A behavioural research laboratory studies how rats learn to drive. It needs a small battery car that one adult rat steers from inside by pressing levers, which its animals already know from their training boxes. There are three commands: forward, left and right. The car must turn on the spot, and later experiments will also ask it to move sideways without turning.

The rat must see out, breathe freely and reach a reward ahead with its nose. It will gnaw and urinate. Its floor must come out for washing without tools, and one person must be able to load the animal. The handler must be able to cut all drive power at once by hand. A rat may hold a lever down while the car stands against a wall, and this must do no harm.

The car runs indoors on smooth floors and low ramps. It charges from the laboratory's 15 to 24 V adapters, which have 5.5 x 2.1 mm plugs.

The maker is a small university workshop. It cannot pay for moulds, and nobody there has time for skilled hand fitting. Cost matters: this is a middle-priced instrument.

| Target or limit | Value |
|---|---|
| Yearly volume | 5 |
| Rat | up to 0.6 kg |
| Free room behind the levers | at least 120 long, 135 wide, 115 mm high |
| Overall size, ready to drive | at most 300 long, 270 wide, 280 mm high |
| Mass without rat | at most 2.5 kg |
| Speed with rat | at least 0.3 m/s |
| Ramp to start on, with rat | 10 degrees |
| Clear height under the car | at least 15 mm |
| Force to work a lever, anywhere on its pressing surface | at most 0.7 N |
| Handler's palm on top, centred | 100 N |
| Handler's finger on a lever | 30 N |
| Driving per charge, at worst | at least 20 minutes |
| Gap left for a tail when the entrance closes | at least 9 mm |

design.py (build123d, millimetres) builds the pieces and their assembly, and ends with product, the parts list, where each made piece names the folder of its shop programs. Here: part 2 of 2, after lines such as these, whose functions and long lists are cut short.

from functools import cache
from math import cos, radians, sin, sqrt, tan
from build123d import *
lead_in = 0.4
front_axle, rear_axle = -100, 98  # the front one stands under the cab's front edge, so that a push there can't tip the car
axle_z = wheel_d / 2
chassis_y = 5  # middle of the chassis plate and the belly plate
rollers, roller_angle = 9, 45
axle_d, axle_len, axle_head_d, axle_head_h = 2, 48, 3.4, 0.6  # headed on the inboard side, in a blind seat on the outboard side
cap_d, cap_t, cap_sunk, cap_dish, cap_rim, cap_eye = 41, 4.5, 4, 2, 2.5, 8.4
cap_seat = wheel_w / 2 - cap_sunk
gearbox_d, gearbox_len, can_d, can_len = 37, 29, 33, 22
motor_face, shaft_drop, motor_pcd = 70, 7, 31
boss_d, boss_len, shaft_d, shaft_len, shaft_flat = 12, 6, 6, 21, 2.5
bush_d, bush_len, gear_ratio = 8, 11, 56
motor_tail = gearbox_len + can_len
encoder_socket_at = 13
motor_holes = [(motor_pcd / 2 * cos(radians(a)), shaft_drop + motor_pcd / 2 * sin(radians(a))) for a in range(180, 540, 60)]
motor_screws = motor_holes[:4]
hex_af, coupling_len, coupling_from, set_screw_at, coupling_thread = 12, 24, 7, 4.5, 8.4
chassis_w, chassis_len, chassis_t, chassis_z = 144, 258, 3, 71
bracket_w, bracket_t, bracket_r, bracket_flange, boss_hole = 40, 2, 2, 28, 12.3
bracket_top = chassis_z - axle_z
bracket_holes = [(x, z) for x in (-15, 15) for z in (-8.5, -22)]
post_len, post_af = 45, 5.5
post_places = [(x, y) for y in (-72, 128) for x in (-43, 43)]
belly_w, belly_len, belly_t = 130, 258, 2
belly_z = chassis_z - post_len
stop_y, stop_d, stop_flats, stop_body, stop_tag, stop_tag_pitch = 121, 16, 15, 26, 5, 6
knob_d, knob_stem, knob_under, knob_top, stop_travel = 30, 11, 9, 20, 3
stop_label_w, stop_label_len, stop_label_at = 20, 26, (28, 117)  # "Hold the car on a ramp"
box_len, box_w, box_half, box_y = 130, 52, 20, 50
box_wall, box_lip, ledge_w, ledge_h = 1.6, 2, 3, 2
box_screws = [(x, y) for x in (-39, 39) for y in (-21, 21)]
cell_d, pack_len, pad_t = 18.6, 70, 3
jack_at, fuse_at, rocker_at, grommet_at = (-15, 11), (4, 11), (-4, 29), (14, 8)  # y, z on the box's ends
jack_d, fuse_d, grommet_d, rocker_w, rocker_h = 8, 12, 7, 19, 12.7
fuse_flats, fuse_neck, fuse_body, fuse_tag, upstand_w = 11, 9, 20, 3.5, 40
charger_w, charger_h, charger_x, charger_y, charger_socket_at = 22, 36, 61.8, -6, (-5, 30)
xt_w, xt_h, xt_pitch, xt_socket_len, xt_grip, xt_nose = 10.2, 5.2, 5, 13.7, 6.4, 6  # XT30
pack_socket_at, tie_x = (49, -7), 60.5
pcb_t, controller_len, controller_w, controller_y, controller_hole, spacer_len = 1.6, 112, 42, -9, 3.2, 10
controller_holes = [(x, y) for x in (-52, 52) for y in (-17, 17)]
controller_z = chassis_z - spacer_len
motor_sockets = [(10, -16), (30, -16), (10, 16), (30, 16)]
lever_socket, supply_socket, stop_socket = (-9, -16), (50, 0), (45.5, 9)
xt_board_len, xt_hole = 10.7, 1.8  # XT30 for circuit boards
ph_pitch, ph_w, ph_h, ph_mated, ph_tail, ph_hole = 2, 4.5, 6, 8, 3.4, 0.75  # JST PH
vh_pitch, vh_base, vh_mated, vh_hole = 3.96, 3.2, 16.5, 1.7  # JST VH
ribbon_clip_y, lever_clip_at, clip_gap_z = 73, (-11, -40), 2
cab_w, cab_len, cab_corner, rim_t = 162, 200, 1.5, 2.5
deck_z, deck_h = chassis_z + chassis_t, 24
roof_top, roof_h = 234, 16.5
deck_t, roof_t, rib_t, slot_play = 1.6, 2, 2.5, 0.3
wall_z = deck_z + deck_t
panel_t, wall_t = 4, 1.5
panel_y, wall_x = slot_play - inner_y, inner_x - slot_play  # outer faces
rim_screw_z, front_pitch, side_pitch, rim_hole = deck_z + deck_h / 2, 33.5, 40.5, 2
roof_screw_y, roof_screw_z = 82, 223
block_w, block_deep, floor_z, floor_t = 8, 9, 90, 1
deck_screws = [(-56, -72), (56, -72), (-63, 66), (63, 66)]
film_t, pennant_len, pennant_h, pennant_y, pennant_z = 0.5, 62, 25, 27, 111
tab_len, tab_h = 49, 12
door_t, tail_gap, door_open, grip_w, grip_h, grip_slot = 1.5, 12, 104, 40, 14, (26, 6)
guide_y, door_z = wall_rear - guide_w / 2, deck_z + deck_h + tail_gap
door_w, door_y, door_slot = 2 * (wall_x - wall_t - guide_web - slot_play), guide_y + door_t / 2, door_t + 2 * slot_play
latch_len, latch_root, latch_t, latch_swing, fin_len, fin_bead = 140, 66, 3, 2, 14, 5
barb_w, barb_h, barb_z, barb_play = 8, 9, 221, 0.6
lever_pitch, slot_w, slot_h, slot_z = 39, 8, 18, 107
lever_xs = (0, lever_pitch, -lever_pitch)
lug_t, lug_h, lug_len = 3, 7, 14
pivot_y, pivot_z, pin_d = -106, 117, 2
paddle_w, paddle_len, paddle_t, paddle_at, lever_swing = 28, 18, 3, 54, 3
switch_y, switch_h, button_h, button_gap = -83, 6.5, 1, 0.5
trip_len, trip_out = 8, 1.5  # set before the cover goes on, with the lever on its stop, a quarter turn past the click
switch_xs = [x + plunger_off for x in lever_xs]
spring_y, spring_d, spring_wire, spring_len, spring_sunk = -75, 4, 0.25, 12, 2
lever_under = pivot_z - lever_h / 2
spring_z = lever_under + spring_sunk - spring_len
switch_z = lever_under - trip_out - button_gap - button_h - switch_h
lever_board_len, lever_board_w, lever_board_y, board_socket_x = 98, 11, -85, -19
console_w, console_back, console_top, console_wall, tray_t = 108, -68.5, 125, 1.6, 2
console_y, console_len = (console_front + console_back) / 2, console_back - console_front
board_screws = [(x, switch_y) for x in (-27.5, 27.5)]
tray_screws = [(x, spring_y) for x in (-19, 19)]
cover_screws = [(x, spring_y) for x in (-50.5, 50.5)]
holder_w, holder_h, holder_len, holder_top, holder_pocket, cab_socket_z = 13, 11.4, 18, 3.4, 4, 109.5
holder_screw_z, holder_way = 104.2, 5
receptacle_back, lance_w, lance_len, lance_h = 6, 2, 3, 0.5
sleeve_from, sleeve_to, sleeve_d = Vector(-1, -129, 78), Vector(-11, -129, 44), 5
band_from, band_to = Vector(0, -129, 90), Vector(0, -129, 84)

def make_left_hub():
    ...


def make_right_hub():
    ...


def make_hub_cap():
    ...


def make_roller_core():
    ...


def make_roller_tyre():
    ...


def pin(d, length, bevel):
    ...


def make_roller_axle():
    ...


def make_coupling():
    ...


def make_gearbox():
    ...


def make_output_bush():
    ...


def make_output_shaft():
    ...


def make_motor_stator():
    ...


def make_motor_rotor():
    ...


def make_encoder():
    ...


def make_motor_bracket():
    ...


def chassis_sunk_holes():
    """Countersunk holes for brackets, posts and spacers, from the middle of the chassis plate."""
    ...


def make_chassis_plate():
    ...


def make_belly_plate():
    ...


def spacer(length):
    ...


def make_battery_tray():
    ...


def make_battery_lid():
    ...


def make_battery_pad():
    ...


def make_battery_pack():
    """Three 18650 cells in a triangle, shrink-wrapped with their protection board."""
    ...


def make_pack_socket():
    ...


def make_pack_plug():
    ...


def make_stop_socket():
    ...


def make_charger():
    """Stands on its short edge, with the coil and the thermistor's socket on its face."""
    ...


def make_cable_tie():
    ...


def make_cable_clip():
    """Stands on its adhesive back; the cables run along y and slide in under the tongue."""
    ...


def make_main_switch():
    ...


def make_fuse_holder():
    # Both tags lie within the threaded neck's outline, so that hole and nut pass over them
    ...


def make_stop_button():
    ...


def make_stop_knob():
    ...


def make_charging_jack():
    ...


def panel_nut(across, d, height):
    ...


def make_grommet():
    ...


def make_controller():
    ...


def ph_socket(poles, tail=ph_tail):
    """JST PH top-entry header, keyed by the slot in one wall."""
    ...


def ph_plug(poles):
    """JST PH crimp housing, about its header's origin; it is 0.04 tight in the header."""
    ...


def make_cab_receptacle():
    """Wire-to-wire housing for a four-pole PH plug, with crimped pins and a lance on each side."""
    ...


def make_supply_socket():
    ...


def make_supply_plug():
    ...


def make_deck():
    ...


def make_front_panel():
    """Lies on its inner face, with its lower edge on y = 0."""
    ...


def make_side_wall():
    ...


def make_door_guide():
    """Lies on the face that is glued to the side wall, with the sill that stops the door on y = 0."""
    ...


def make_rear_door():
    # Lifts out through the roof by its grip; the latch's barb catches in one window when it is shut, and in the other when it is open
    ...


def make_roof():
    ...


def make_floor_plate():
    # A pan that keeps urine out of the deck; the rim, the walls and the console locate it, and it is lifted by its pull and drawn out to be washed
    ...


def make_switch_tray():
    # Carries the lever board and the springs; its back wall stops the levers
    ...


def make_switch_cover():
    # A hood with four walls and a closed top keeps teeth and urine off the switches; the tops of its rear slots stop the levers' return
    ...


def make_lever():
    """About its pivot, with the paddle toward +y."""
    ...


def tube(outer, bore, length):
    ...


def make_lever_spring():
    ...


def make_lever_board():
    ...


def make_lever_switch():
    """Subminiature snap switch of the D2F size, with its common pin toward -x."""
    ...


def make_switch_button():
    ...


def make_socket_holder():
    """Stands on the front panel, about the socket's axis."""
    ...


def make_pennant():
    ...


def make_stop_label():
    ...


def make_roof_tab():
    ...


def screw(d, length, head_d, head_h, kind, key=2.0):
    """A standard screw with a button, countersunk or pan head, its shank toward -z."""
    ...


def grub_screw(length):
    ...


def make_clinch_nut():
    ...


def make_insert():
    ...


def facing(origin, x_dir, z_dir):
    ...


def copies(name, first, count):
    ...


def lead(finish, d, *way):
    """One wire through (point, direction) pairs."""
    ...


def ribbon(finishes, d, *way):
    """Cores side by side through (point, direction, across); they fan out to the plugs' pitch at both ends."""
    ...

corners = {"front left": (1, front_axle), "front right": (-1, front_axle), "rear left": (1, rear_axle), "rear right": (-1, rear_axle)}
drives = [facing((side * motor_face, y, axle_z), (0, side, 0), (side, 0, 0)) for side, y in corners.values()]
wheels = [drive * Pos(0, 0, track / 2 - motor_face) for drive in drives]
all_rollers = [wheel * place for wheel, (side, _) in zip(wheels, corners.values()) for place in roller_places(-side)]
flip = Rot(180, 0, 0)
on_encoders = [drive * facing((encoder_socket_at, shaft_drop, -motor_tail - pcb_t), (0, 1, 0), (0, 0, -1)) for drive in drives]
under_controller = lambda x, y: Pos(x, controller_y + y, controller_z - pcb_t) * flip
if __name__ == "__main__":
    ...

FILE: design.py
    on_box = lambda end, y, z: facing((end * box_len / 2, box_y + y, belly_z + z), (0, end, 0), (end, 0, 0))
    on_front = lambda x, y, z: facing((x, y, z), (1, 0, 0), (0, -1, 0))
    on_side = lambda x, y, z, side=1: facing((x, y, z), (0, side, 0), (side, 0, 0))
    cab_socket_y = panel_y - holder_len + holder_pocket
    lever_plugs = [under_controller(*lever_socket), on_front(0, cab_socket_y, cab_socket_z), Location((board_socket_x, lever_board_y, switch_z), (0, 0, 90))]
    stop_joint = under_controller(*stop_socket) * Pos(0, 0, xt_board_len)
    charger_place = facing((charger_x, box_y + charger_y, belly_z + box_wall), (0, -1, 0), (-1, 0, 0))
    thermistor_joint = charger_place * Pos(*charger_socket_at, pcb_t)
    sleeve = lambda start, end: Plane(start, z_dir=end - start).location * tube(sleeve_d, sleeve_d - 1, (end - start).length)
    pack_joint = on_front(pack_socket_at[0], box_y + pack_socket_at[1], belly_z + box_wall + xt_h / 2)

    left_hub, right_hub, hub_cap, coupling = make_left_hub(), make_right_hub(), make_hub_cap(), make_coupling()
    roller_core, roller_tyre, roller_axle = make_roller_core(), make_roller_tyre(), make_roller_axle()
    gearbox, output_bush, output_shaft = make_gearbox(), make_output_bush(), make_output_shaft()
    motor_stator, motor_rotor, encoder, motor_bracket = make_motor_stator(), make_motor_rotor(), make_encoder(), make_motor_bracket()
    side_wall, door_guide, lever, lever_spring = make_side_wall(), make_door_guide(), make_lever(), make_lever_spring()
    lever_switch, switch_button, lever_pin = make_lever_switch(), make_switch_button(), pin(pin_d, slot_w + 2 * lug_t, 0.2)
    post, board_spacer, insert = spacer(post_len), spacer(spacer_len), make_insert()
    encoder_socket, motor_socket, motor_plug, cab_socket, cab_plug = ph_socket(6, pcb_t - 0.1), ph_socket(6), ph_plug(6), ph_socket(4), ph_plug(4)
    set_screw, trip_screw, clinch_nut, cable_clip = grub_screw(4), grub_screw(trip_len), make_clinch_nut(), make_cable_clip()
    sunk_m3x8, button_m3x6, button_m3x8 = screw(3, 8, 6.72, 1.86, "sunk"), screw(3, 6, 5.7, 1.65, "button"), screw(3, 8, 5.7, 1.65, "button")
    button_m4x25, tapping_29x32 = screw(4, 25, 7.6, 2.2, "button", 2.5), screw(2.9, 32, 5.5, 2.4, "tapping")
    tapping_22x13, tapping_22x95 = screw(2.2, 13, 4.2, 1.8, "tapping"), screw(2.2, 9.5, 4.2, 1.8, "tapping")

    assembly = Compound(children=[
        Location((0, chassis_y, chassis_z)) * make_chassis_plate(),  # Chassis plate-1
        *[drive * motor_bracket for drive in drives],  # Motor bracket
        *[drive * Location((x, bracket_top - bracket_t, z), (90, 0, 0)) * clinch_nut for drive in drives for x, z in bracket_holes],  # Clinch nut
        *[Location((x, y + chassis_y, deck_z - 0.04)) * sunk_m3x8 for x, y in chassis_sunk_holes()],  # Chassis screw
        *[drive * gearbox for drive in drives],  # Gearbox
        *[drive * output_bush for drive in drives],  # Output bush
        *[drive * output_shaft for drive in drives],  # Output shaft
        *[drive * motor_stator for drive in drives],  # Motor stator
        *[drive * motor_rotor for drive in drives],  # Motor rotor
        *[drive * encoder for drive in drives],  # Encoder
        *[place * encoder_socket for place in on_encoders],  # Encoder socket
        *[drive * Location((x, y, bracket_t)) * button_m3x6 for drive in drives for x, y in motor_screws],  # Gearbox screw
        *[drive * Location((0, 0, coupling_from)) * coupling for drive in drives],  # Coupling
        *[drive * Location((0, shaft_flat + 4, coupling_from + set_screw_at), (-90, 0, 0)) * set_screw for drive in drives],  # Set screw
        *[wheel * left_hub for wheel in wheels[0::2]],  # Left hub
        *[wheel * right_hub for wheel in wheels[1::2]],  # Right hub
        *[place * roller_core for place in all_rollers],  # Roller core
        *[place * roller_tyre for place in all_rollers],  # Roller tyre
        *[place * Location((0, 0, -axle_len / 2)) * roller_axle for place in all_rollers],  # Roller axle
        *[wheel * Location((0, 0, cap_seat)) * hub_cap for wheel in wheels],  # Hub cap
        *[wheel * Location((0, 0, cap_seat + cap_t - cap_dish)) * button_m4x25 for wheel in wheels],  # Wheel screw
        *[Location((x, y, belly_z)) * post for x, y in post_places],  # Post
        Location((0, chassis_y, belly_z - belly_t)) * make_belly_plate(),  # Belly plate-1
        *[Location((x, y, belly_z - belly_t)) * flip * button_m3x8 for x, y in post_places],  # Belly screw
        Location((0, box_y, belly_z)) * make_battery_tray(),  # Battery tray-1
        Location((0, box_y, belly_z + box_half)) * make_battery_lid(),  # Battery lid-1
        Location((0, box_y, belly_z + 2 * box_half - box_wall - pad_t)) * make_battery_pad(),  # Battery pad-1
        Location((0, box_y, belly_z + box_wall)) * make_battery_pack(),  # Battery pack-1
        *[Location((x, box_y + y, belly_z - belly_t)) * flip * tapping_29x32 for x, y in box_screws],  # Box screw
        on_box(-1, *rocker_at) * make_main_switch(),  # Main switch-1
        on_box(-1, *fuse_at) * make_fuse_holder(),  # Fuse holder-1
        on_box(-1, *jack_at) * make_charging_jack(),  # Charging jack-1
        on_box(-1, *jack_at) * Location((0, 0, -box_wall)) * flip * panel_nut(13, jack_d, 4),  # Jack nut-1
        on_box(-1, *fuse_at) * Location((0, 0, -box_wall)) * flip * panel_nut(14, fuse_d, 3),  # Fuse nut-1
        charger_place * make_charger(),  # Charger-1
        thermistor_joint * ph_plug(2),  # Thermistor plug-1
        on_box(1, *grommet_at) * make_grommet(),  # Grommet-1
        on_side(tie_x, box_y + grommet_at[0], belly_z + grommet_at[1]) * make_cable_tie(),  # Cable tie-1
        pack_joint * make_pack_socket(),  # Pack socket-1
        pack_joint * make_pack_plug(),  # Pack plug-1
        Location((0, ribbon_clip_y, chassis_z)) * flip * cable_clip,  # Cable clip-1
        Location((*lever_clip_at, belly_z), (0, 0, 180)) * cable_clip,  # Cable clip-2
        *[Location((x, controller_y + y, controller_z)) * board_spacer for x, y in controller_holes],  # Board spacer
        Location((0, controller_y, controller_z)) * flip * make_controller(),  # Controller-1
        *[under_controller(x, y) * button_m3x6 for x, y in controller_holes],  # Board screw
        *[under_controller(x, y) * motor_socket for x, y in motor_sockets],  # Motor socket
        *[place * motor_plug for place in [*(under_controller(x, y) for x, y in motor_sockets), *on_encoders]],  # Motor plug
        *[place * cab_socket for place in lever_plugs[::2]],  # Cab socket
        lever_plugs[1] * make_cab_receptacle(),  # Cab receptacle-1
        *[place * cab_plug for place in lever_plugs],  # Cab plug
        under_controller(*supply_socket) * make_supply_socket(),  # Supply socket-1
        under_controller(*supply_socket) * make_supply_plug(),  # Supply plug-1
        stop_joint * make_stop_socket(),  # Stop socket-1
        stop_joint * make_pack_plug(),  # Stop plug-1
        Location((0, stop_y, deck_z)) * make_stop_button(),  # Stop button-1
        Location((0, stop_y, deck_z)) * make_stop_knob(),  # Stop knob-1
        Location((0, stop_y, chassis_z)) * flip * panel_nut(19, stop_d, 3),  # Stop nut-1
        Location((*stop_label_at, deck_z)) * make_stop_label(),  # Stop label-1
        sleeve(sleeve_from, sleeve_to),  # Cable sleeve-1
        sleeve(band_from, band_to),  # Cable band-1
        Location((0, 0, deck_z)) * make_deck(),  # Deck-1
        *[Location((x, y, deck_z)) * flip * insert for x, y in deck_screws],  # Insert
        *[Location((x, y, chassis_z)) * flip * button_m3x8 for x, y in deck_screws],  # Deck screw
        on_front(0, panel_y + panel_t, wall_z) * make_front_panel(),  # Front panel-1
        *[on_side(x, 0, wall_z) * side_wall for x in (wall_x - wall_t, -wall_x)],  # Side wall
        *[on_side(side * (wall_x - wall_t), guide_y, door_z, -side) * door_guide for side in (1, -1)],  # Door guide
        on_front(0, door_y, door_z) * make_rear_door(),  # Rear door-1
        Location((0, 0, roof_top - roof_h), (0, 0, 90)) * make_roof(),  # Roof-1
        *[on_front(k * 2 * front_pitch, panel_y, rim_screw_z) * tapping_22x13 for k in (-1, 0, 1)],  # Panel screw
        *[on_side(side * wall_x, k * 2 * side_pitch, rim_screw_z, side) * tapping_22x95 for side in (1, -1) for k in (-1, 0, 1)],  # Wall screw
        *[on_side(side * wall_x, k * roof_screw_y, roof_screw_z, side) * tapping_22x95 for side in (1, -1) for k in (-1, 1)],  # Roof screw
        Location((0, 0, floor_z)) * make_floor_plate(),  # Floor plate-1
        Location((0, console_y, floor_z)) * make_switch_tray(),  # Switch tray-1
        Location((0, console_y, floor_z)) * make_switch_cover(),  # Switch cover-1
        Location((0, lever_board_y, switch_z - pcb_t)) * make_lever_board(),  # Lever board-1
        *[Location((x, y, floor_z + tray_t)) * tapping_22x95 for x, y in tray_screws],  # Console screw
        *[Location((x, y, switch_z)) * tapping_22x95 for x, y in board_screws],  # Console screw
        *[Location((x, y, console_top + console_wall)) * tapping_22x95 for x, y in cover_screws],  # Console screw
        *[Location((x, switch_y, switch_z)) * lever_switch for x in switch_xs],  # Lever switch
        *[Location((x, switch_y, switch_z)) * switch_button for x in switch_xs],  # Switch button
        *[Location((x, spring_y, spring_z)) * lever_spring for x in lever_xs],  # Lever spring
        Location((0, pivot_y, pivot_z)) * lever,  # Drive lever-1
        *[Location((x, pivot_y, pivot_z)) * lever for x in lever_xs[1:]],  # Steering lever
        *[Location((x, switch_y, lever_under)) * flip * insert for x in lever_xs],  # Lever insert
        *[Location((x, switch_y, lever_under - trip_out + trip_len)) * trip_screw for x in lever_xs],  # Trip screw
        *[on_side(x - slot_w / 2 - lug_t, pivot_y, pivot_z) * lever_pin for x in lever_xs],  # Lever pin
        on_front(0, panel_y, cab_socket_z) * make_socket_holder(),  # Socket holder-1
        on_front(0, panel_y + panel_t, holder_screw_z) * flip * tapping_22x13,  # Holder screw-1
        on_side(wall_x, pennant_y, pennant_z) * make_pennant(),  # Pennant-1
        on_side(cab_w / 2, (cab_len - tab_len) / 2 - 1, roof_top - roof_h + tab_h / 2 + 0.5) * make_roof_tab(),  # Roof tab-1
    ])

    X, Y, Z = Vector(1, 0, 0), Vector(0, 1, 0), Vector(0, 0, 1)
    white, blue, dark = "#eeeeee plastic", "#2a5f94 plastic", "#262628 plastic"
    gearmotor = "spur gearbox motor 37 mm, 12 V 1.2 A, 56:1, 150 rpm, with Hall encoder"
    mecanum = "mecanum wheel 80 mm with nine rollers and a 12 mm hexagon socket, from a set of two left and two right"
    stop_switch = "latching mushroom stop button 16 mm, twist to release, normally closed, 24 V 10 A"
    snap_switch = "snap switch D2F-01F, 0.74 N, 30 V 0.1 A"
    motor_parts = ("Gearbox", "Output bush", "Output shaft", "Motor stator", "Motor rotor", "Encoder", "Encoder socket")
    hubs = ["Left hub-1", "Right hub-1", "Left hub-2", "Right hub-2"]
    levers = {"forward": "Drive lever-1", "left": "Steering lever-1", "right": "Steering lever-2"}
    put = lambda names, way, travel: {"put": [names] if isinstance(names, str) else names, "from": list(way), "travel": travel}
    bodies, joints, joins, couples, stops, followers, springs, groups, wheel_steps = {"frame": []}, [], [], [], [], [], [], [], []

    # Drives and wheels
    for n, (corner, (side, y)) in enumerate(corners.items(), 1):
        wheel, rotor, hub, out, first = f"{corner} wheel", f"{corner} rotor", hubs[n - 1], X * side, (n - 1) * rollers + 1
        bodies[wheel] = [hub, *(f"{name}-{n}" for name in ("Output shaft", "Coupling", "Set screw", "Hub cap", "Wheel screw")), *copies("Roller axle", first, rollers)]
        bodies[rotor] = [f"Motor rotor-{n}"]
        joints += [{"name": wheel, "type": "hinge", "on": "frame", "moves": wheel, "at": [side * motor_face, y, axle_z], "axis": [1, 0, 0]},
                   {"name": rotor, "type": "hinge", "on": "frame", "moves": rotor, "at": [side * (motor_face - gearbox_len), y, axle_z + shaft_drop], "axis": [1, 0, 0]}]
        couples.append({"follows": rotor, "drive": wheel, "ratio": gear_ratio, "between": [f"Motor rotor-{n}", f"Output shaft-{n}"], "unit": True})
        joins += [[nut, f"Motor bracket-{n}", "press"] for nut in copies("Clinch nut", 4 * n - 3, 4)]  # clinched after anodising
        joins += [[f"Motor socket-{n}", "Controller-1", "solder"], [f"Motor plug-{n}", f"Motor socket-{n}", "press"], [f"Motor plug-{n + 4}", f"Encoder socket-{n}", "press"]]
        groups.append({"group": f"{corner} drive", "steps": [
            {"put": [f"Motor bracket-{n}"]}, put(copies("Clinch nut", 4 * n - 3, 4), -Z, 50), put([f"{name}-{n}" for name in motor_parts], -out, 55),
            put(copies("Gearbox screw", 4 * n - 3, 4), out, 30), put(f"Coupling-{n}", out, 20), put(f"Set screw-{n}", Z, 30), put(f"Motor plug-{n + 4}", -out, 10)]})
        for k in range(first, first + rollers):
            seat, roller = Plane(all_rollers[k - 1]), f"roller {k}"
            bodies[roller] = [f"Roller core-{k}", f"Roller tyre-{k}"]
            joints.append({"name": roller, "type": "hinge", "on": wheel, "moves": roller, "at": list(seat.origin), "axis": list(seat.z_dir)})
        wheel_parts = [hub, *(name for part in ("Roller axle", "Roller core", "Roller tyre") for name in copies(part, first, rollers))]
        wheel_steps += [put(wheel_parts, out, 30), put(f"Hub cap-{n}", out, 10), put(f"Wheel screw-{n}", out, 35)]

    # Levers: 0.45 N on the paddle trips the switch after 2.7 mm at the tip, and the stop follows at 3.3
    for n, ((command, arm), x) in enumerate(zip(levers.items(), lever_xs), 1):
        name, button = f"{command} lever", f"{command} button"
        bodies[name], bodies[button] = [arm, f"Lever insert-{n}", f"Trip screw-{n}"], [f"Switch button-{n}"]
        joints += [{"name": name, "type": "hinge", "on": "frame", "moves": name, "at": [x, pivot_y, pivot_z], "axis": [-1, 0, 0], "range": [0, lever_swing]},
                   {"name": button, "type": "slide", "on": "frame", "moves": button, "at": [x, switch_y, switch_z + switch_h], "axis": [0, 0, -1], "range": [0, 0.9]}]
        stops += [{"joint": name, "at": 0, "between": [arm, "Switch cover-1"]}, {"joint": name, "at": lever_swing, "between": [arm, "Switch tray-1"]}]
        followers.append({"joint": button, "between": [f"Switch button-{n}", f"Trip screw-{n}"], "toward": -1})
        springs.append({"copy": f"Lever spring-{n}", "from": ["frame", [x, spring_y, spring_z]], "to": [name, [x, spring_y, spring_z + spring_len]]})
        joins += [[f"Lever pin-{n}", "Front panel-1", "press"], [f"Lever switch-{n}", "Lever board-1", "solder"]]
        groups.append({"group": name, "steps": [{"put": [arm]}, put(f"Lever insert-{n}", -Z, 10), put(f"Trip screw-{n}", Z, 10)]})

    # The hand carries the door while the latch is pulled; let go, the barb brakes it, and drops into a window when it is shut or open
    bodies["door"] = ["Rear door-1"]
    latch_pulled, latch_let_go = ({"latch": angle, "rear skirt": angle} for angle in (latch_swing, 0))
    joints.append({"name": "door", "type": "slide", "on": "frame", "moves": "door", "at": [0, guide_y, roof_top - roof_t], "axis": [0, 0, 1],
                   "range": [0, roof_top - door_z], "comes_out": True, "after": latch_pulled, "holds_by": "hand"})
    stops.append({"joint": "door", "at": 0, "between": ["Rear door-1", "Door guide-1"]})
    latch_parting = (barb_w + lead_in) / 2
    limbs = [{"name": name, "of": "Roof-1", "box": [[door_y - door_t - slot_play / 2, start, -1], [cab_len / 2 + fin_len + 1, end, roof_h + 1]],
              "at": [side * latch_root, (cab_len - latch_t) / 2, roof_top - roof_h / 2], "axis": [0, 0, -side], "range": [0, latch_swing]}
             for name, side, start, end in (("latch", 1, -latch_root, latch_parting), ("rear skirt", -1, latch_parting, latch_root))]

    # The stop button latches by itself
    bodies["stop"] = ["Stop knob-1"]
    joints.append({"name": "stop", "type": "slide", "on": "frame", "moves": "stop", "at": [0, stop_y, deck_z], "axis": [0, 0, -1],
                   "range": [0, stop_travel], "holds_by": ["Stop button-1", "Stop knob-1"]})

    # Wiring
    plug_x, plug_z, motor_z = motor_face - motor_tail - pcb_t - ph_mated, controller_z - pcb_t - ph_mated, axle_z + shaft_drop
    duct_z = chassis_z - clip_gap_z
    cores = ["#b8a0a4 rubber", "#c9bfc0 rubber"] * 3
    lever_cores = ["#3f8f4a rubber", "#d8cfa8 rubber", "#5a4030 rubber", "#b02a22 rubber"]
    red, black, along_sleeve = "#c0281e rubber", "black rubber", sleeve_to - sleeve_from
    in_box = lambda x, y, z: (x, box_y + y, belly_z + z)

    def to_board(place):
        """Into a plug of the controller; the first core always meets pin 1, toward -x."""
        return (place[0], controller_y + place[1], plug_z), Z, X

    def round_board(place, end):
        """From under the chassis plate down past the controller's edge, and up into a plug."""
        x, y = place[0], controller_y + place[1]
        return [((x, y + 17 * end, duct_z), Y * -end, X), ((x, y + 10 * end, duct_z - 7), -Z, X), ((x, y + 10 * end, plug_z - 8), -Z, X),
                ((x, y + 5 * end, plug_z - 13), Y * -end, X), ((x, y, plug_z - 8), Z, X), to_board(place)]

    front_plugs = controller_y + lever_socket[1]
    motor_cables = [
        *ribbon(cores, 1.1, ((plug_x, front_axle + encoder_socket_at, motor_z), -X, Z), ((1, front_axle + 5, motor_z), -Y, Z),
                ((1, front_axle - 5, 40), -Z, (0.7, -0.7, 0)), ((3, front_axle + 5, 33), Y, X),
                ((motor_sockets[0][0], front_plugs - 8, 34), Y, X), ((motor_sockets[0][0], front_plugs, 42), Z, X), to_board(motor_sockets[0])),
        *ribbon(cores, 1.1, ((-plug_x, front_axle - encoder_socket_at, motor_z), X, Z), ((5, front_axle - 18, 54), (1, -0.5, 0.7), (-0.55, 0, 0.8)),
                ((22, front_axle - 23, 62), (1, 0.2, 0.3), (-0.15, -0.5, 0.85)), ((30, front_axle - 8, duct_z), Y, X), *round_board(motor_sockets[1], -1)),
        *ribbon(cores, 1.1, ((plug_x, rear_axle + encoder_socket_at, motor_z), -X, Z), ((-4, rear_axle + encoder_socket_at, 58), Z, X),
                ((-4, rear_axle + 4, duct_z), -Y, X), ((-4, ribbon_clip_y - 4, duct_z), -Y, X), *round_board(motor_sockets[2], 1)),
        *ribbon(cores, 1.1, ((-plug_x, rear_axle - encoder_socket_at, motor_z), X, Z), ((0, rear_axle - 6, motor_z), Y, Z), ((3, rear_axle + 2, 57), Z, (0.7, -0.7, 0)),
                ((4, rear_axle - 10, duct_z), -Y, X), ((4, ribbon_clip_y - 4, duct_z), -Y, X), *round_board(motor_sockets[3], 1))]
    lever_cables = [
        *ribbon(lever_cores, 0.9, ((0, cab_socket_y - ph_mated, cab_socket_z), -Y, X), ((0, -129, 102), -Z, X),
                (band_from, band_to - band_from, X), (band_to, band_to - band_from, X),
                (sleeve_from, along_sleeve, (1, 0, -0.3)), (sleeve_to, along_sleeve, (1, 0, -0.3)),
                ((lever_clip_at[0], front_axle - 14, belly_z + clip_gap_z), Y, X), *[((lever_clip_at[0], lever_clip_at[1] + y, belly_z + clip_gap_z), Y, X) for y in (-4, 4)],
                ((lever_socket[0], front_plugs, 40), Z, X), to_board(lever_socket)),
        *ribbon(lever_cores, 0.9, *[((0, y, cab_socket_z), Y, X) for y in (cab_socket_y + receptacle_back, panel_y - 2.5, panel_y + 4.5)],
                ((-5, lever_board_y - 3.5, cab_socket_z), -X, Y), ((board_socket_x + 9, lever_board_y - 2.5, cab_socket_z + 6), Z, Y),
                ((board_socket_x + 4.5, lever_board_y - 1, console_top - 3), -X, Y), ((board_socket_x, lever_board_y, console_top - 7), -Z, Y),
                ((board_socket_x, lever_board_y, switch_z + ph_mated), -Z, Y))]

    def to_supply(pole):
        """Out through the grommet, and forward to the controller in a shallow bow that stays clear of the floor."""
        y, z = grommet_at
        lane = 0.9 * pole
        return [(in_box(tie_x - 1.5, y + lane, z), X), (in_box(67, y + lane, z), X), (in_box(73 + lane, y - 7, 5 - lane), -Y),
                (in_box(71 + lane, y - 28, 1 - lane), -Y),
                ((68 + lane, controller_y + 22, 31 - lane), (-0.4, -1, 0)), ((supply_socket[0] + 5 + 2 * pole, controller_y + 7, 33), (-0.6, -0.8, 0.1)),
                ((supply_socket[0] + pole * vh_pitch / 2, controller_y, controller_z - pcb_t - vh_mated), Z)]

    plus_x, minus_x, xt_z = pack_socket_at[0] - xt_pitch / 2, pack_socket_at[0] + xt_pitch / 2, box_wall + xt_h / 2
    plug_end, socket_end = pack_socket_at[1] - xt_grip, pack_socket_at[1] + xt_socket_len
    on_charger = lambda y, z: in_box(charger_x - pcb_t, charger_y + y, z)
    fuse_in = in_box(fuse_body + fuse_tag - box_len / 2, *fuse_at)
    fuse_out = in_box(fuse_neck + fuse_tag - box_len / 2, fuse_at[0], fuse_at[1] + fuse_d / 2 - 0.8)
    rocker_tags = [in_box(17.1 - box_len / 2, rocker_at[0] + y, rocker_at[1]) for y in (3.5, -3.5)]
    supply_cables = [
        *[lead(finish, 1.6, (in_box(pack_len / 2, -5, z), X), (in_box(x, -14, z - 1), -Y), (in_box(x, -21, 11), -Z), (in_box(x, plug_end, xt_z), Y))
          for finish, x, z in ((red, plus_x, 22), (black, minus_x, 25))],
        lead(red, 1.6, (in_box(plus_x, socket_end, xt_z), Y), (in_box(46, 14, 12), Z), (in_box(35, 14, 28), -X), (in_box(-32, 14, 28), -X),
             (in_box(-38.5, 9, 19), (0, -0.5, -1)), (fuse_in, (-0.3, -0.3, -1))),
        lead(red, 1.6, (fuse_out, (1, 0, 0.5)), (in_box(-43, 2, 23), Z), (rocker_tags[0], (-1, -0.2, 0.3))),
        lead(red, 1.6, (rocker_tags[1], X), (in_box(-35, -11.5, 30), X), (in_box(36, -11.5, 30), X), (in_box(46, 4, 20), (0, 0.8, -0.6)), *to_supply(-1)),
        lead("#7a1c18 rubber", 1.6, (in_box(minus_x, socket_end, xt_z), Y), *to_supply(1))]
    charging_cables = [
        *[lead(finish, 1.6, (in_box(13 - box_len / 2, jack_at[0], jack_at[1] + pole), X), (in_box(-43 - pole, -14.5, 20), Z), (in_box(-30, -14.5, z), X),
               (in_box(45, -14.5, z), X), (on_charger(-8, z), X)) for finish, pole, z in ((red, 2, 34.5), (black, -2, 32.5))],
        lead(red, 1.6, (on_charger(8, 24), -X), (in_box(48, 9, 28), (-1, 1, 0.6)), (in_box(35, 14, 31), -X), (in_box(-35, 14, 31), -X),
             (in_box(-46, 8, 22), (-0.7, -0.5, -0.8)), (fuse_out, (-1, -0.4, -0.5))),
        lead(black, 1.6, (on_charger(8, 21.5), -X), (in_box(56, 5, 18), (0, 1, -1)), (in_box(55, 9.5, 8), (-0.3, 0.3, -1)), (in_box(minus_x, socket_end, xt_z + 1), -Y)),
        *ribbon([black, black], 0.9, (in_box(pack_len / 2, charger_y - charger_socket_at[0], 29), X, Y), ((thermistor_joint * Pos(0, 0, ph_mated)).position, X, Y))]

    def stop_lead(pole):
        """From a tag of the stop button over the rear left motor and the battery box, and up into its plug."""
        x, y, lane = stop_socket[0], controller_y + stop_socket[1], 0.9 * pole
        return lead(red, 1.6, ((pole * stop_tag_pitch / 2, stop_y, deck_z - stop_body - stop_tag), -Z), ((14, stop_y + 1, 34 + lane), X), ((30 - lane, stop_y + 1, 50), Z),
                    ((36 - lane, rear_axle + 8, duct_z - 1), -Y), ((37 - lane, y + 26, duct_z - 0.5), -Y), ((42 - lane, y + 18, 60), -Z), ((x - lane, y + 15, 40), -Z),
                    ((x - 2 * lane, y + 7, 32), -Y), ((x - pole * xt_pitch / 2, y, controller_z - pcb_t - xt_board_len - xt_grip), Z))

    product = {
        "name": "Rat-driven mecanum car",
        "yearly": 5,
        "pieces": {
            "Chassis plate": {"folder": "chassis_plate", "material": "aluminium 5052-H32", "finish": "black anodised"},
            "Motor bracket": {"folder": "motor_bracket", "material": "aluminium 5052-H32", "finish": "black anodised"},
            "Belly plate": {"folder": "belly_plate", "material": "PC", "finish": "clear"},
            "Battery tray": {"folder": "battery_tray", "material": "PETG", "finish": dark},
            "Battery lid": {"folder": "battery_lid", "material": "PETG", "finish": dark},
            "Battery pad": {"folder": "battery_pad", "material": "foam", "finish": "black foam"},
            "Controller": {"folder": "controller", "material": "FR4", "finish": "green plastic"},
            "Lever board": {"folder": "lever_board", "material": "FR4", "finish": "green plastic"},
            "Deck": {"folder": "deck", "material": "PETG", "finish": white},
            "Front panel": {"folder": "front_panel", "material": "PETG", "finish": blue},
            "Side wall": {"folder": "side_wall", "material": "PC", "finish": "clear"},
            "Door guide": {"folder": "door_guide", "material": "PETG", "finish": "clear"},
            "Rear door": {"folder": "rear_door", "material": "PC", "finish": "clear"},
            "Roof": {"folder": "roof", "material": "PETG", "finish": "#a82c22 plastic"},
            "Floor plate": {"folder": "floor_plate", "material": "PETG", "finish": white},
            "Switch tray": {"folder": "switch_tray", "material": "PETG", "finish": white},
            "Switch cover": {"folder": "switch_cover", "material": "PETG", "finish": white},
            "Drive lever": {"folder": "lever", "material": "PETG", "finish": white},
            "Steering lever": {"folder": "lever", "material": "PETG", "finish": blue},
            "Lever spring": {"folder": "lever_spring", "material": "stainless steel 304", "finish": "stainless steel"},
            "Socket holder": {"folder": "socket_holder", "material": "PETG", "finish": "#cfc8b8 plastic"},
            "Pennant": {"folder": "pennant", "material": "PET", "finish": "#8e3a78 plastic"},
            "Roof tab": {"folder": "roof_tab", "material": "PET", "finish": "#8fb0cc plastic"},
            "Stop label": {"folder": "stop_label", "material": "PET", "finish": "#e8c81e plastic"},
            "Left hub": {"bought": mecanum, "material": "ABS", "finish": "#1e1e1e plastic", "grams": 42},
            "Right hub": {"bought": mecanum, "material": "ABS", "finish": "#1e1e1e plastic", "grams": 42},
            "Roller core": {"bought": mecanum, "material": "PA6", "finish": "#e4e2dc plastic", "grams": 2.2},
            "Roller tyre": {"bought": mecanum, "material": "rubber", "finish": "#34332f rubber", "grams": 5},
            "Roller axle": {"bought": mecanum, "material": "steel", "finish": "steel", "grams": 1.2},
            "Hub cap": {"bought": "silver cap 41 mm, supplied with the wheel set", "material": "ABS", "finish": "#c4c6c8 paint", "grams": 4},
            "Coupling": {"bought": "brass wheel coupling, 6 mm bore to 12 mm hexagon, 24 long", "material": "brass C360", "finish": "brass", "grams": 20,
                         "threads": [{"male": False, "d": 3, "pitch": 0.5, "from": [0, hex_af / 2, set_screw_at], "to": [0, shaft_d / 2, set_screw_at]},
                                     {"male": False, "d": 4, "pitch": 0.7, "from": [0, 0, coupling_len], "to": [0, 0, coupling_len - coupling_thread]}]},
            "Gearbox": {"bought": gearmotor, "material": "steel", "finish": "steel", "grams": 66,
                        "threads": [{"male": False, "d": 3, "pitch": 0.5, "from": [x, y, 0], "to": [x, y, -5]} for x, y in motor_holes]},
            "Output bush": {"bought": gearmotor, "material": "sintered bronze", "finish": "bronze", "grams": 2},
            "Output shaft": {"bought": gearmotor, "material": "steel", "finish": "steel", "grams": 14},
            "Motor stator": {"bought": gearmotor, "material": "steel", "finish": "steel", "grams": 42},
            "Motor rotor": {"bought": gearmotor, "material": "steel", "finish": "blackened steel", "grams": 23},
            "Encoder": {"bought": gearmotor, "material": "FR4", "finish": "#12301f plastic", "grams": 3},
            "Encoder socket": {"bought": gearmotor, "material": "PA6", "finish": white, "grams": 0.4},
            "Battery pack": {"bought": "Li-ion pack of three 18650 cells, 11.1 V 2.6 Ah 10 A, with protection board and thermistor", "finish": "blue plastic", "grams": 145},
            "Main switch": {"bought": "SWITCH rocker", "finish": "black plastic"},
            "Stop button": {"bought": stop_switch, "material": "PA6", "finish": "black plastic", "grams": 10,
                            "threads": [{"male": True, "d": stop_d, "pitch": 1, "from": [0, 0, 0], "to": [0, 0, -stop_body / 2]}]},
            "Stop knob": {"bought": stop_switch, "material": "PC", "finish": "#c0281e plastic", "grams": 6},
            "Stop nut": {"bought": "panel nut M16 x 1, 19 across flats", "material": "brass C360", "finish": "nickel", "grams": 2.8,
                         "threads": [{"male": False, "d": stop_d, "pitch": 1, "from": [0, 0, 0], "to": [0, 0, 3]}]},
            "Fuse holder": {"bought": "panel fuse holder M12 x 1 with flats, with fuse 5 x 20, T 6.3 A", "material": "PA6", "finish": "black plastic", "grams": 5,
                            "threads": [{"male": True, "d": fuse_d, "pitch": 1, "from": [0, 0, 0], "to": [0, 0, -fuse_neck]}]},
            "Fuse nut": {"bought": "panel nut M12 x 1, 14 across flats", "material": "brass C360", "finish": "nickel", "grams": 1.4,
                         "threads": [{"male": False, "d": fuse_d, "pitch": 1, "from": [0, 0, 0], "to": [0, 0, 3]}]},
            "Charger": {"bought": "Li-ion charger module for three cells, 15 to 24 V in, 12.6 V 1 A out, with 2 A input fuse, blocking diode and thermistor input",
                        "material": "FR4", "finish": "green plastic", "grams": 6},
            "Thermistor plug": {"bought": "JST PH plug PHR-2, 2 A", "material": "PA6", "finish": white, "grams": 0.1},
            "Charging jack": {"bought": "JACK 5.5x2.1"},
            "Jack nut": {"bought": "ISO4035 M8x1"},
            "Grommet": {"bought": "rubber grommet, bore 4, for a 7 mm hole", "material": "rubber", "finish": "black rubber", "grams": 0.3},
            "Lever switch": {"bought": snap_switch, "material": "PBT-GF30", "finish": "#cfc8b8 plastic", "grams": 0.5},
            "Switch button": {"bought": snap_switch, "material": "acetal (POM)", "finish": white, "grams": 0.05},
            "Motor socket": {"bought": "JST PH header B6B-PH-K, 2 A", "material": "PA6", "finish": white, "grams": 0.4},
            "Motor plug": {"bought": "JST PH plug PHR-6, 2 A", "material": "PA6", "finish": white, "grams": 0.3},
            "Cab socket": {"bought": "JST PH header B4B-PH-K, 2 A", "material": "PA6", "finish": white, "grams": 0.3},
            "Cab receptacle": {"bought": "PH 2.0 wire-to-wire receptacle, four poles, 2 A, with panel lances", "material": "PA6", "finish": white, "grams": 0.5},
            "Cab plug": {"bought": "JST PH plug PHR-4, 2 A", "material": "PA6", "finish": white, "grams": 0.2},
            "Supply socket": {"bought": "JST VH header B2P-VH, 10 A", "material": "PA6", "finish": white, "grams": 0.7},
            "Supply plug": {"bought": "JST VH plug VHR-2N, 10 A", "material": "PA6", "finish": white, "grams": 0.9},
            "Cable sleeve": {"bought": "heat-shrink sleeve 5 x 35", "material": "TPE", "finish": "#2f8a5c rubber", "grams": 0.3},
            "Cable band": {"bought": "heat-shrink sleeve 5 x 6", "material": "TPE", "finish": red, "grams": 0.05},
            "Stop socket": {"bought": "XT30UPB-M socket for circuit boards, 15 A", "material": "PA6", "finish": "yellow plastic", "grams": 1},
            "Stop plug": {"bought": "XT30U-F plug, 15 A", "material": "PA6", "finish": "yellow plastic", "grams": 1},

            "Pack socket": {"bought": "XT30U-M socket, 15 A", "material": "PA6", "finish": "yellow plastic", "grams": 1},
            "Pack plug": {"bought": "XT30U-F plug, 15 A", "material": "PA6", "finish": "yellow plastic", "grams": 1},
            "Cable tie": {"bought": "cable tie 2.5 x 100", "material": "PA6", "finish": "black plastic", "grams": 0.1},
            "Cable clip": {"bought": "self-adhesive flat cable clip 22 x 6", "material": "PA6", "finish": "black plastic", "grams": 0.4},
            "Post": {"bought": "aluminium hexagon spacer M3 x 45, female both ends", "material": "aluminium 6061-T6", "finish": "black anodised", "grams": 2.9,
                     "threads": [{"male": False, "d": 3, "pitch": 0.5, "from": [0, 0, a], "to": [0, 0, b]} for a, b in ((0, 8), (post_len, post_len - 8))]},
            "Board spacer": {"bought": "aluminium hexagon spacer M3 x 10, tapped through", "material": "aluminium 6061-T6", "finish": "black anodised", "grams": 0.5,
                             "threads": [{"male": False, "d": 3, "pitch": 0.5, "from": [0, 0, 0], "to": [0, 0, spacer_len]}]},
            "Clinch nut": {"bought": "CLINCH M3"},
            "Insert": {"bought": "INSERT M3x6"},
            "Lever insert": {"bought": "INSERT M3x6"},
            "Lever pin": {"bought": "coiled spring pin ISO 8751 2 x 14", "material": "stainless spring steel 301", "finish": "stainless steel", "grams": 0.15},
            "Chassis screw": {"bought": "ISO10642 M3x8 with locking patch", "finish": "stainless steel"},
            "Gearbox screw": {"bought": "ISO7380 M3x6 with locking patch", "finish": "stainless steel"},
            "Board screw": {"bought": "ISO7380 M3x6 with locking patch", "finish": "stainless steel"},
            "Belly screw": {"bought": "ISO7380 M3x8 with locking patch", "finish": "stainless steel"},
            "Deck screw": {"bought": "ISO7380 M3x8 with locking patch", "finish": "stainless steel"},
            "Wheel screw": {"bought": "ISO7380 M4x25 with locking patch", "finish": "stainless steel"},  # 0.35 N m; the hexagon carries the drive
            "Set screw": {"bought": "ISO4026 M3x4 with locking patch"},
            "Trip screw": {"bought": "ISO4026 M3x8 with locking patch", "finish": "stainless steel"},
            "Box screw": {"bought": "TAPPING 2.9x32", "finish": "stainless steel"},
            "Panel screw": {"bought": "TAPPING 2.2x13", "finish": "stainless steel"},
            "Holder screw": {"bought": "TAPPING 2.2x13", "finish": "stainless steel"},
            "Wall screw": {"bought": "TAPPING 2.2x9.5", "finish": "stainless steel"},
            "Roof screw": {"bought": "TAPPING 2.2x9.5", "finish": "stainless steel"},
            "Console screw": {"bought": "TAPPING 2.2x9.5", "finish": "stainless steel"},
        },
        "bodies": bodies,
        "joins": [
            *joins,
            # The inserts are knurled, and set hot
            *[[name, "Deck-1", "press"] for name in copies("Insert", 1, 4)], *[[f"Lever insert-{n}", arm, "press"] for n, arm in enumerate(levers.values(), 1)],
            ["Cab socket-1", "Controller-1", "solder"], ["Supply socket-1", "Controller-1", "solder"], ["Stop socket-1", "Controller-1", "solder"],
            ["Cab socket-2", "Lever board-1", "solder"],
            # All plugs pull out by hand: PH and XT30 hold by their contacts' friction, VH by its latch
            *[[f"{name} plug-1", f"{name} socket-1", "press"] for name in ("Supply", "Pack", "Stop")], ["Thermistor plug-1", "Charger-1", "press"],
            *[[f"Cab plug-{n}", socket, "press"] for n, socket in enumerate(("Cab socket-1", "Cab receptacle-1", "Cab socket-2"), 1)],
            ["Pack socket-1", "Battery tray-1", "glue"], *[[f"Door guide-{n}", f"Side wall-{n}", "glue"] for n in (1, 2)],
            ["Main switch-1", "Battery tray-1", "snap"], ["Grommet-1", "Battery tray-1", "snap"],
            ["Floor plate-1", "Deck-1", "rests"],
            # These stick by their own adhesive backs
            ["Battery pad-1", "Battery lid-1", "glue"], ["Cable clip-1", "Chassis plate-1", "glue"], ["Cable clip-2", "Belly plate-1", "glue"],
            ["Pennant-1", "Side wall-1", "glue"], ["Roof tab-1", "Roof-1", "glue"], ["Stop label-1", "Chassis plate-1", "glue"]],
        "joints": joints,
        "couples": couples,
        "stops": stops,
        "limbs": limbs,
        "followers": followers,
        "springs": springs,
        # The motors would stall at 0.93 N m; the peak is what the drivers' 1.36 A limit lets through. On 11.1 V the speed holds up to 0.2 N m.
        # Speeding up at 0.6 m/s2 on a slope of 10 degrees, with the rat aboard, asks 0.14 N m of each.
        "drives": [{"joint": f"{corner} wheel", "by": [f"Motor stator-{n}", f"Motor rotor-{n}"], "rated": 0.29, "peak": 0.32, "speed": 600, "brake": False}
                   for n, corner in enumerate(corners, 1)],
        "rolls": {"along": [0, -1, 0], "wheels": [[f"{corner} wheel", *copies("Roller tyre", n * rollers + 1, rollers)] for n, corner in enumerate(corners)]},
        "tools": [{"on": "Floor plate-1", "at": [0, 0, floor_z + floor_t], "payload_kg": 0.6}],
        "carries": [{"on": ["Floor plate-1"], "newtons": 6}],
        # Battery rail, 11.1 V (12.6 V full), 5.6 A at most: pack, XT30 plug, 6.3 A fuse, 10 A main switch, 0.5 mm2 pair, VH plug J1.
        # Stop button, normally closed, 10 A: a 0.5 mm2 pair to the XT30 plug J7, which lies between J1 and all four bridges, so it cuts all drives.
        # Charging, 15 to 24 V at the jack: the charger gives 12.6 V 1 A to the pack, through the fuse and ahead of the main switch, on 0.5 mm2 leads.
        # The charger's diode keeps the jack dead and bars a reversed adapter; the pack's thermistor reaches it by a PH plug.
        # 5 V rail, 0.1 A: regulator U5 on the controller feeds the Arduino Nano A1, the encoders and the levers' pull-ups.
        # Motors front left, front right, rear left, rear right: bridges U1 to U4, each limited to 1.36 A, by cores 1 and 6 of the ribbons on J2 to J5 (2 A).
        # Encoders: 5 V, A, B and ground by cores 2 to 5 of the same ribbons, pin 1 to pin 1, to inputs of A1. There are no brakes: the bridges short the motors.
        # Lever switches, normally open: lever board's plug, four wires to the cab's receptacle, four wires through the sleeve to J6, filtered inputs of A1.
        "cables": [*motor_cables, *lever_cables, *supply_cables, *charging_cables, stop_lead(1), stop_lead(-1)],
        # The tie is drawn tight round its wires, and the sleeves are shrunk on before the plugs are fitted
        "order": [
            *groups,
            {"group": "controller", "steps": [{"put": ["Controller-1"]}, put([*copies("Motor socket", 1, 4), "Cab socket-1", "Supply socket-1", "Stop socket-1"], -Z, 15)]},
            {"group": "lever board", "steps": [{"put": ["Lever board-1"]}, *[put([f"Lever switch-{n}", f"Switch button-{n}"], Z, 15) for n in (1, 2, 3)], put("Cab socket-2", Z, 15)]},
            {"group": "cab lead", "steps": [{"put": ["Socket holder-1"]}, put("Cab receptacle-1", Z, 15)]},
            *[{"group": f"wall {n}", "steps": [{"put": [f"Side wall-{n}"]}, put(f"Door guide-{n}", X * -side, 10)]} for n, side in ((1, 1), (2, -1))],
            {"group": "front", "steps": [
                {"put": ["Front panel-1"]}, put("@cab lead", -Y, 25), put("Holder screw-1", Y, 20),
                *[put(f"@{command} lever", Y, 25) for command in levers], {"put": ["Lever pin-1"], "path": [[18, 0, 0], [0, -20, 0]]},
                put("Lever pin-2", X, 50), put("Lever pin-3", -X, 50)]},
            {"group": "cab", "steps": [
                {"put": ["Deck-1"]}, put(copies("Insert", 1, 4), -Z, 10), put("Switch tray-1", Z, 20), put(copies("Console screw", 1, 2), Z, 45),
                put("@lever board", Z, 30), put(copies("Console screw", 3, 2), Z, 30), put(copies("Lever spring", 1, 3), Z, 25),
                put("@front", Z, 50), put(copies("Panel screw", 1, 3), -Y, 40), put("Cab plug-3", Z, 20),
                put("Switch cover-1", Z, 140), put(copies("Console screw", 5, 2), Z, 110),
                put("@wall 1", Z, 155), put("@wall 2", Z, 155), put(copies("Wall screw", 1, 3), X, 20), put(copies("Wall screw", 4, 3), -X, 20),
                put("Roof-1", Z, 20), put(copies("Roof screw", 1, 2), X, 20), put(copies("Roof screw", 3, 2), -X, 20),
                put(["Pennant-1", "Roof tab-1"], X, 10)]},
            {"group": "battery lid", "steps": [{"put": ["Battery lid-1"]}, put("Battery pad-1", -Z, 25)]},
            {"group": "belly", "steps": [
                {"put": ["Battery tray-1"]}, put("Charging jack-1", -X, 30), {"put": ["Jack nut-1"], "path": [[14, 0, 0], [0, 0, 25]]},
                put("Fuse holder-1", -X, 30), {"put": ["Fuse nut-1"], "path": [[fuse_body + fuse_tag - 1, 0, 0], [0, 0, 25]]}, put("Main switch-1", -X, 20),
                put("Grommet-1", X, 10), put("Cable tie-1", Z, 20), put("Pack socket-1", Z, 25), put("Charger-1", Z, 25), put("Battery pack-1", Z, 25),
                {"put": ["Pack plug-1"], "path": [[0, -xt_nose - 1, 0], [0, 0, 40]]}, {"put": ["Thermistor plug-1"], "path": [[-6, 0, 0], [0, 0, 15]]}, put("@battery lid", Z, 25),
                put("Belly plate-1", -Z, 10), put(copies("Box screw", 1, 4), -Z, 35), put("Cable clip-2", Z, 10)]},
            {"put": ["Chassis plate-1"]}, put("Cable clip-1", -Z, 10), put(["Stop button-1", "Stop knob-1"], Z, 40), put("Stop nut-1", -Z, 35), put("Stop label-1", Z, 10),
            *[step for n, corner in enumerate(corners) for step in (put(f"@{corner} drive", -Z, 50), put(copies("Chassis screw", 4 * n + 1, 4), Z, 12))],
            put(copies("Post", 1, 4), -Z, 50), put(copies("Chassis screw", 17, 4), Z, 12),
            put(copies("Board spacer", 1, 4), -Z, 50), put(copies("Chassis screw", 21, 4), Z, 12),
            put("@controller", -Z, 45), put(copies("Board screw", 1, 4), -Z, 45), put([*copies("Motor plug", 1, 4), "Cab plug-1", "Supply plug-1", "Stop plug-1"], -Z, 40),
            put("@cab", Z, 20), put(copies("Deck screw", 1, 4), -Z, 60), put(["Cab plug-2", "Cable sleeve-1", "Cable band-1"], -Y, 30),
            put("@belly", -Z, 50), put(copies("Belly screw", 1, 4), -Z, 15), *wheel_steps,
            {"put": ["Floor plate-1"], "path": [[0, 0, 9.5], [0, cab_len, 0]]}, put("Rear door-1", Z, 130)],
        "show": [
            {"move": latch_pulled, "seconds": 0.1}, {"move": {"door": door_open}, "seconds": 0.5},
            {"move": {"door": 0}, "seconds": 0.5}, {"move": latch_let_go, "seconds": 0.1},
            {"move": {"left lever": lever_swing}, "seconds": 0.3}, {"move": {"left lever": 0, "right lever": lever_swing}, "seconds": 0.3},
            {"move": {"right lever": 0, "forward lever": lever_swing}, "seconds": 0.3}, {"move": {"roll": 250}, "seconds": 1.8},
            {"move": {"forward lever": 0}, "seconds": 0.3}, {"move": {"forward lever": lever_swing}, "seconds": 0.3},
            {"move": {"roll": 400}, "seconds": 1.2}, {"move": {"forward lever": 0, "stop": stop_travel}, "seconds": 0.3}],
        "spec": {"grams": 2400, "volts": 11.1,
                 # A handler's palm on the roof, and a finger on a paddle
                 "loads": [{"on": "Roof-1", "newtons": 100, "way": [0, 0, -1]}, {"joint": "forward lever", "newtons": 30}]},
    }
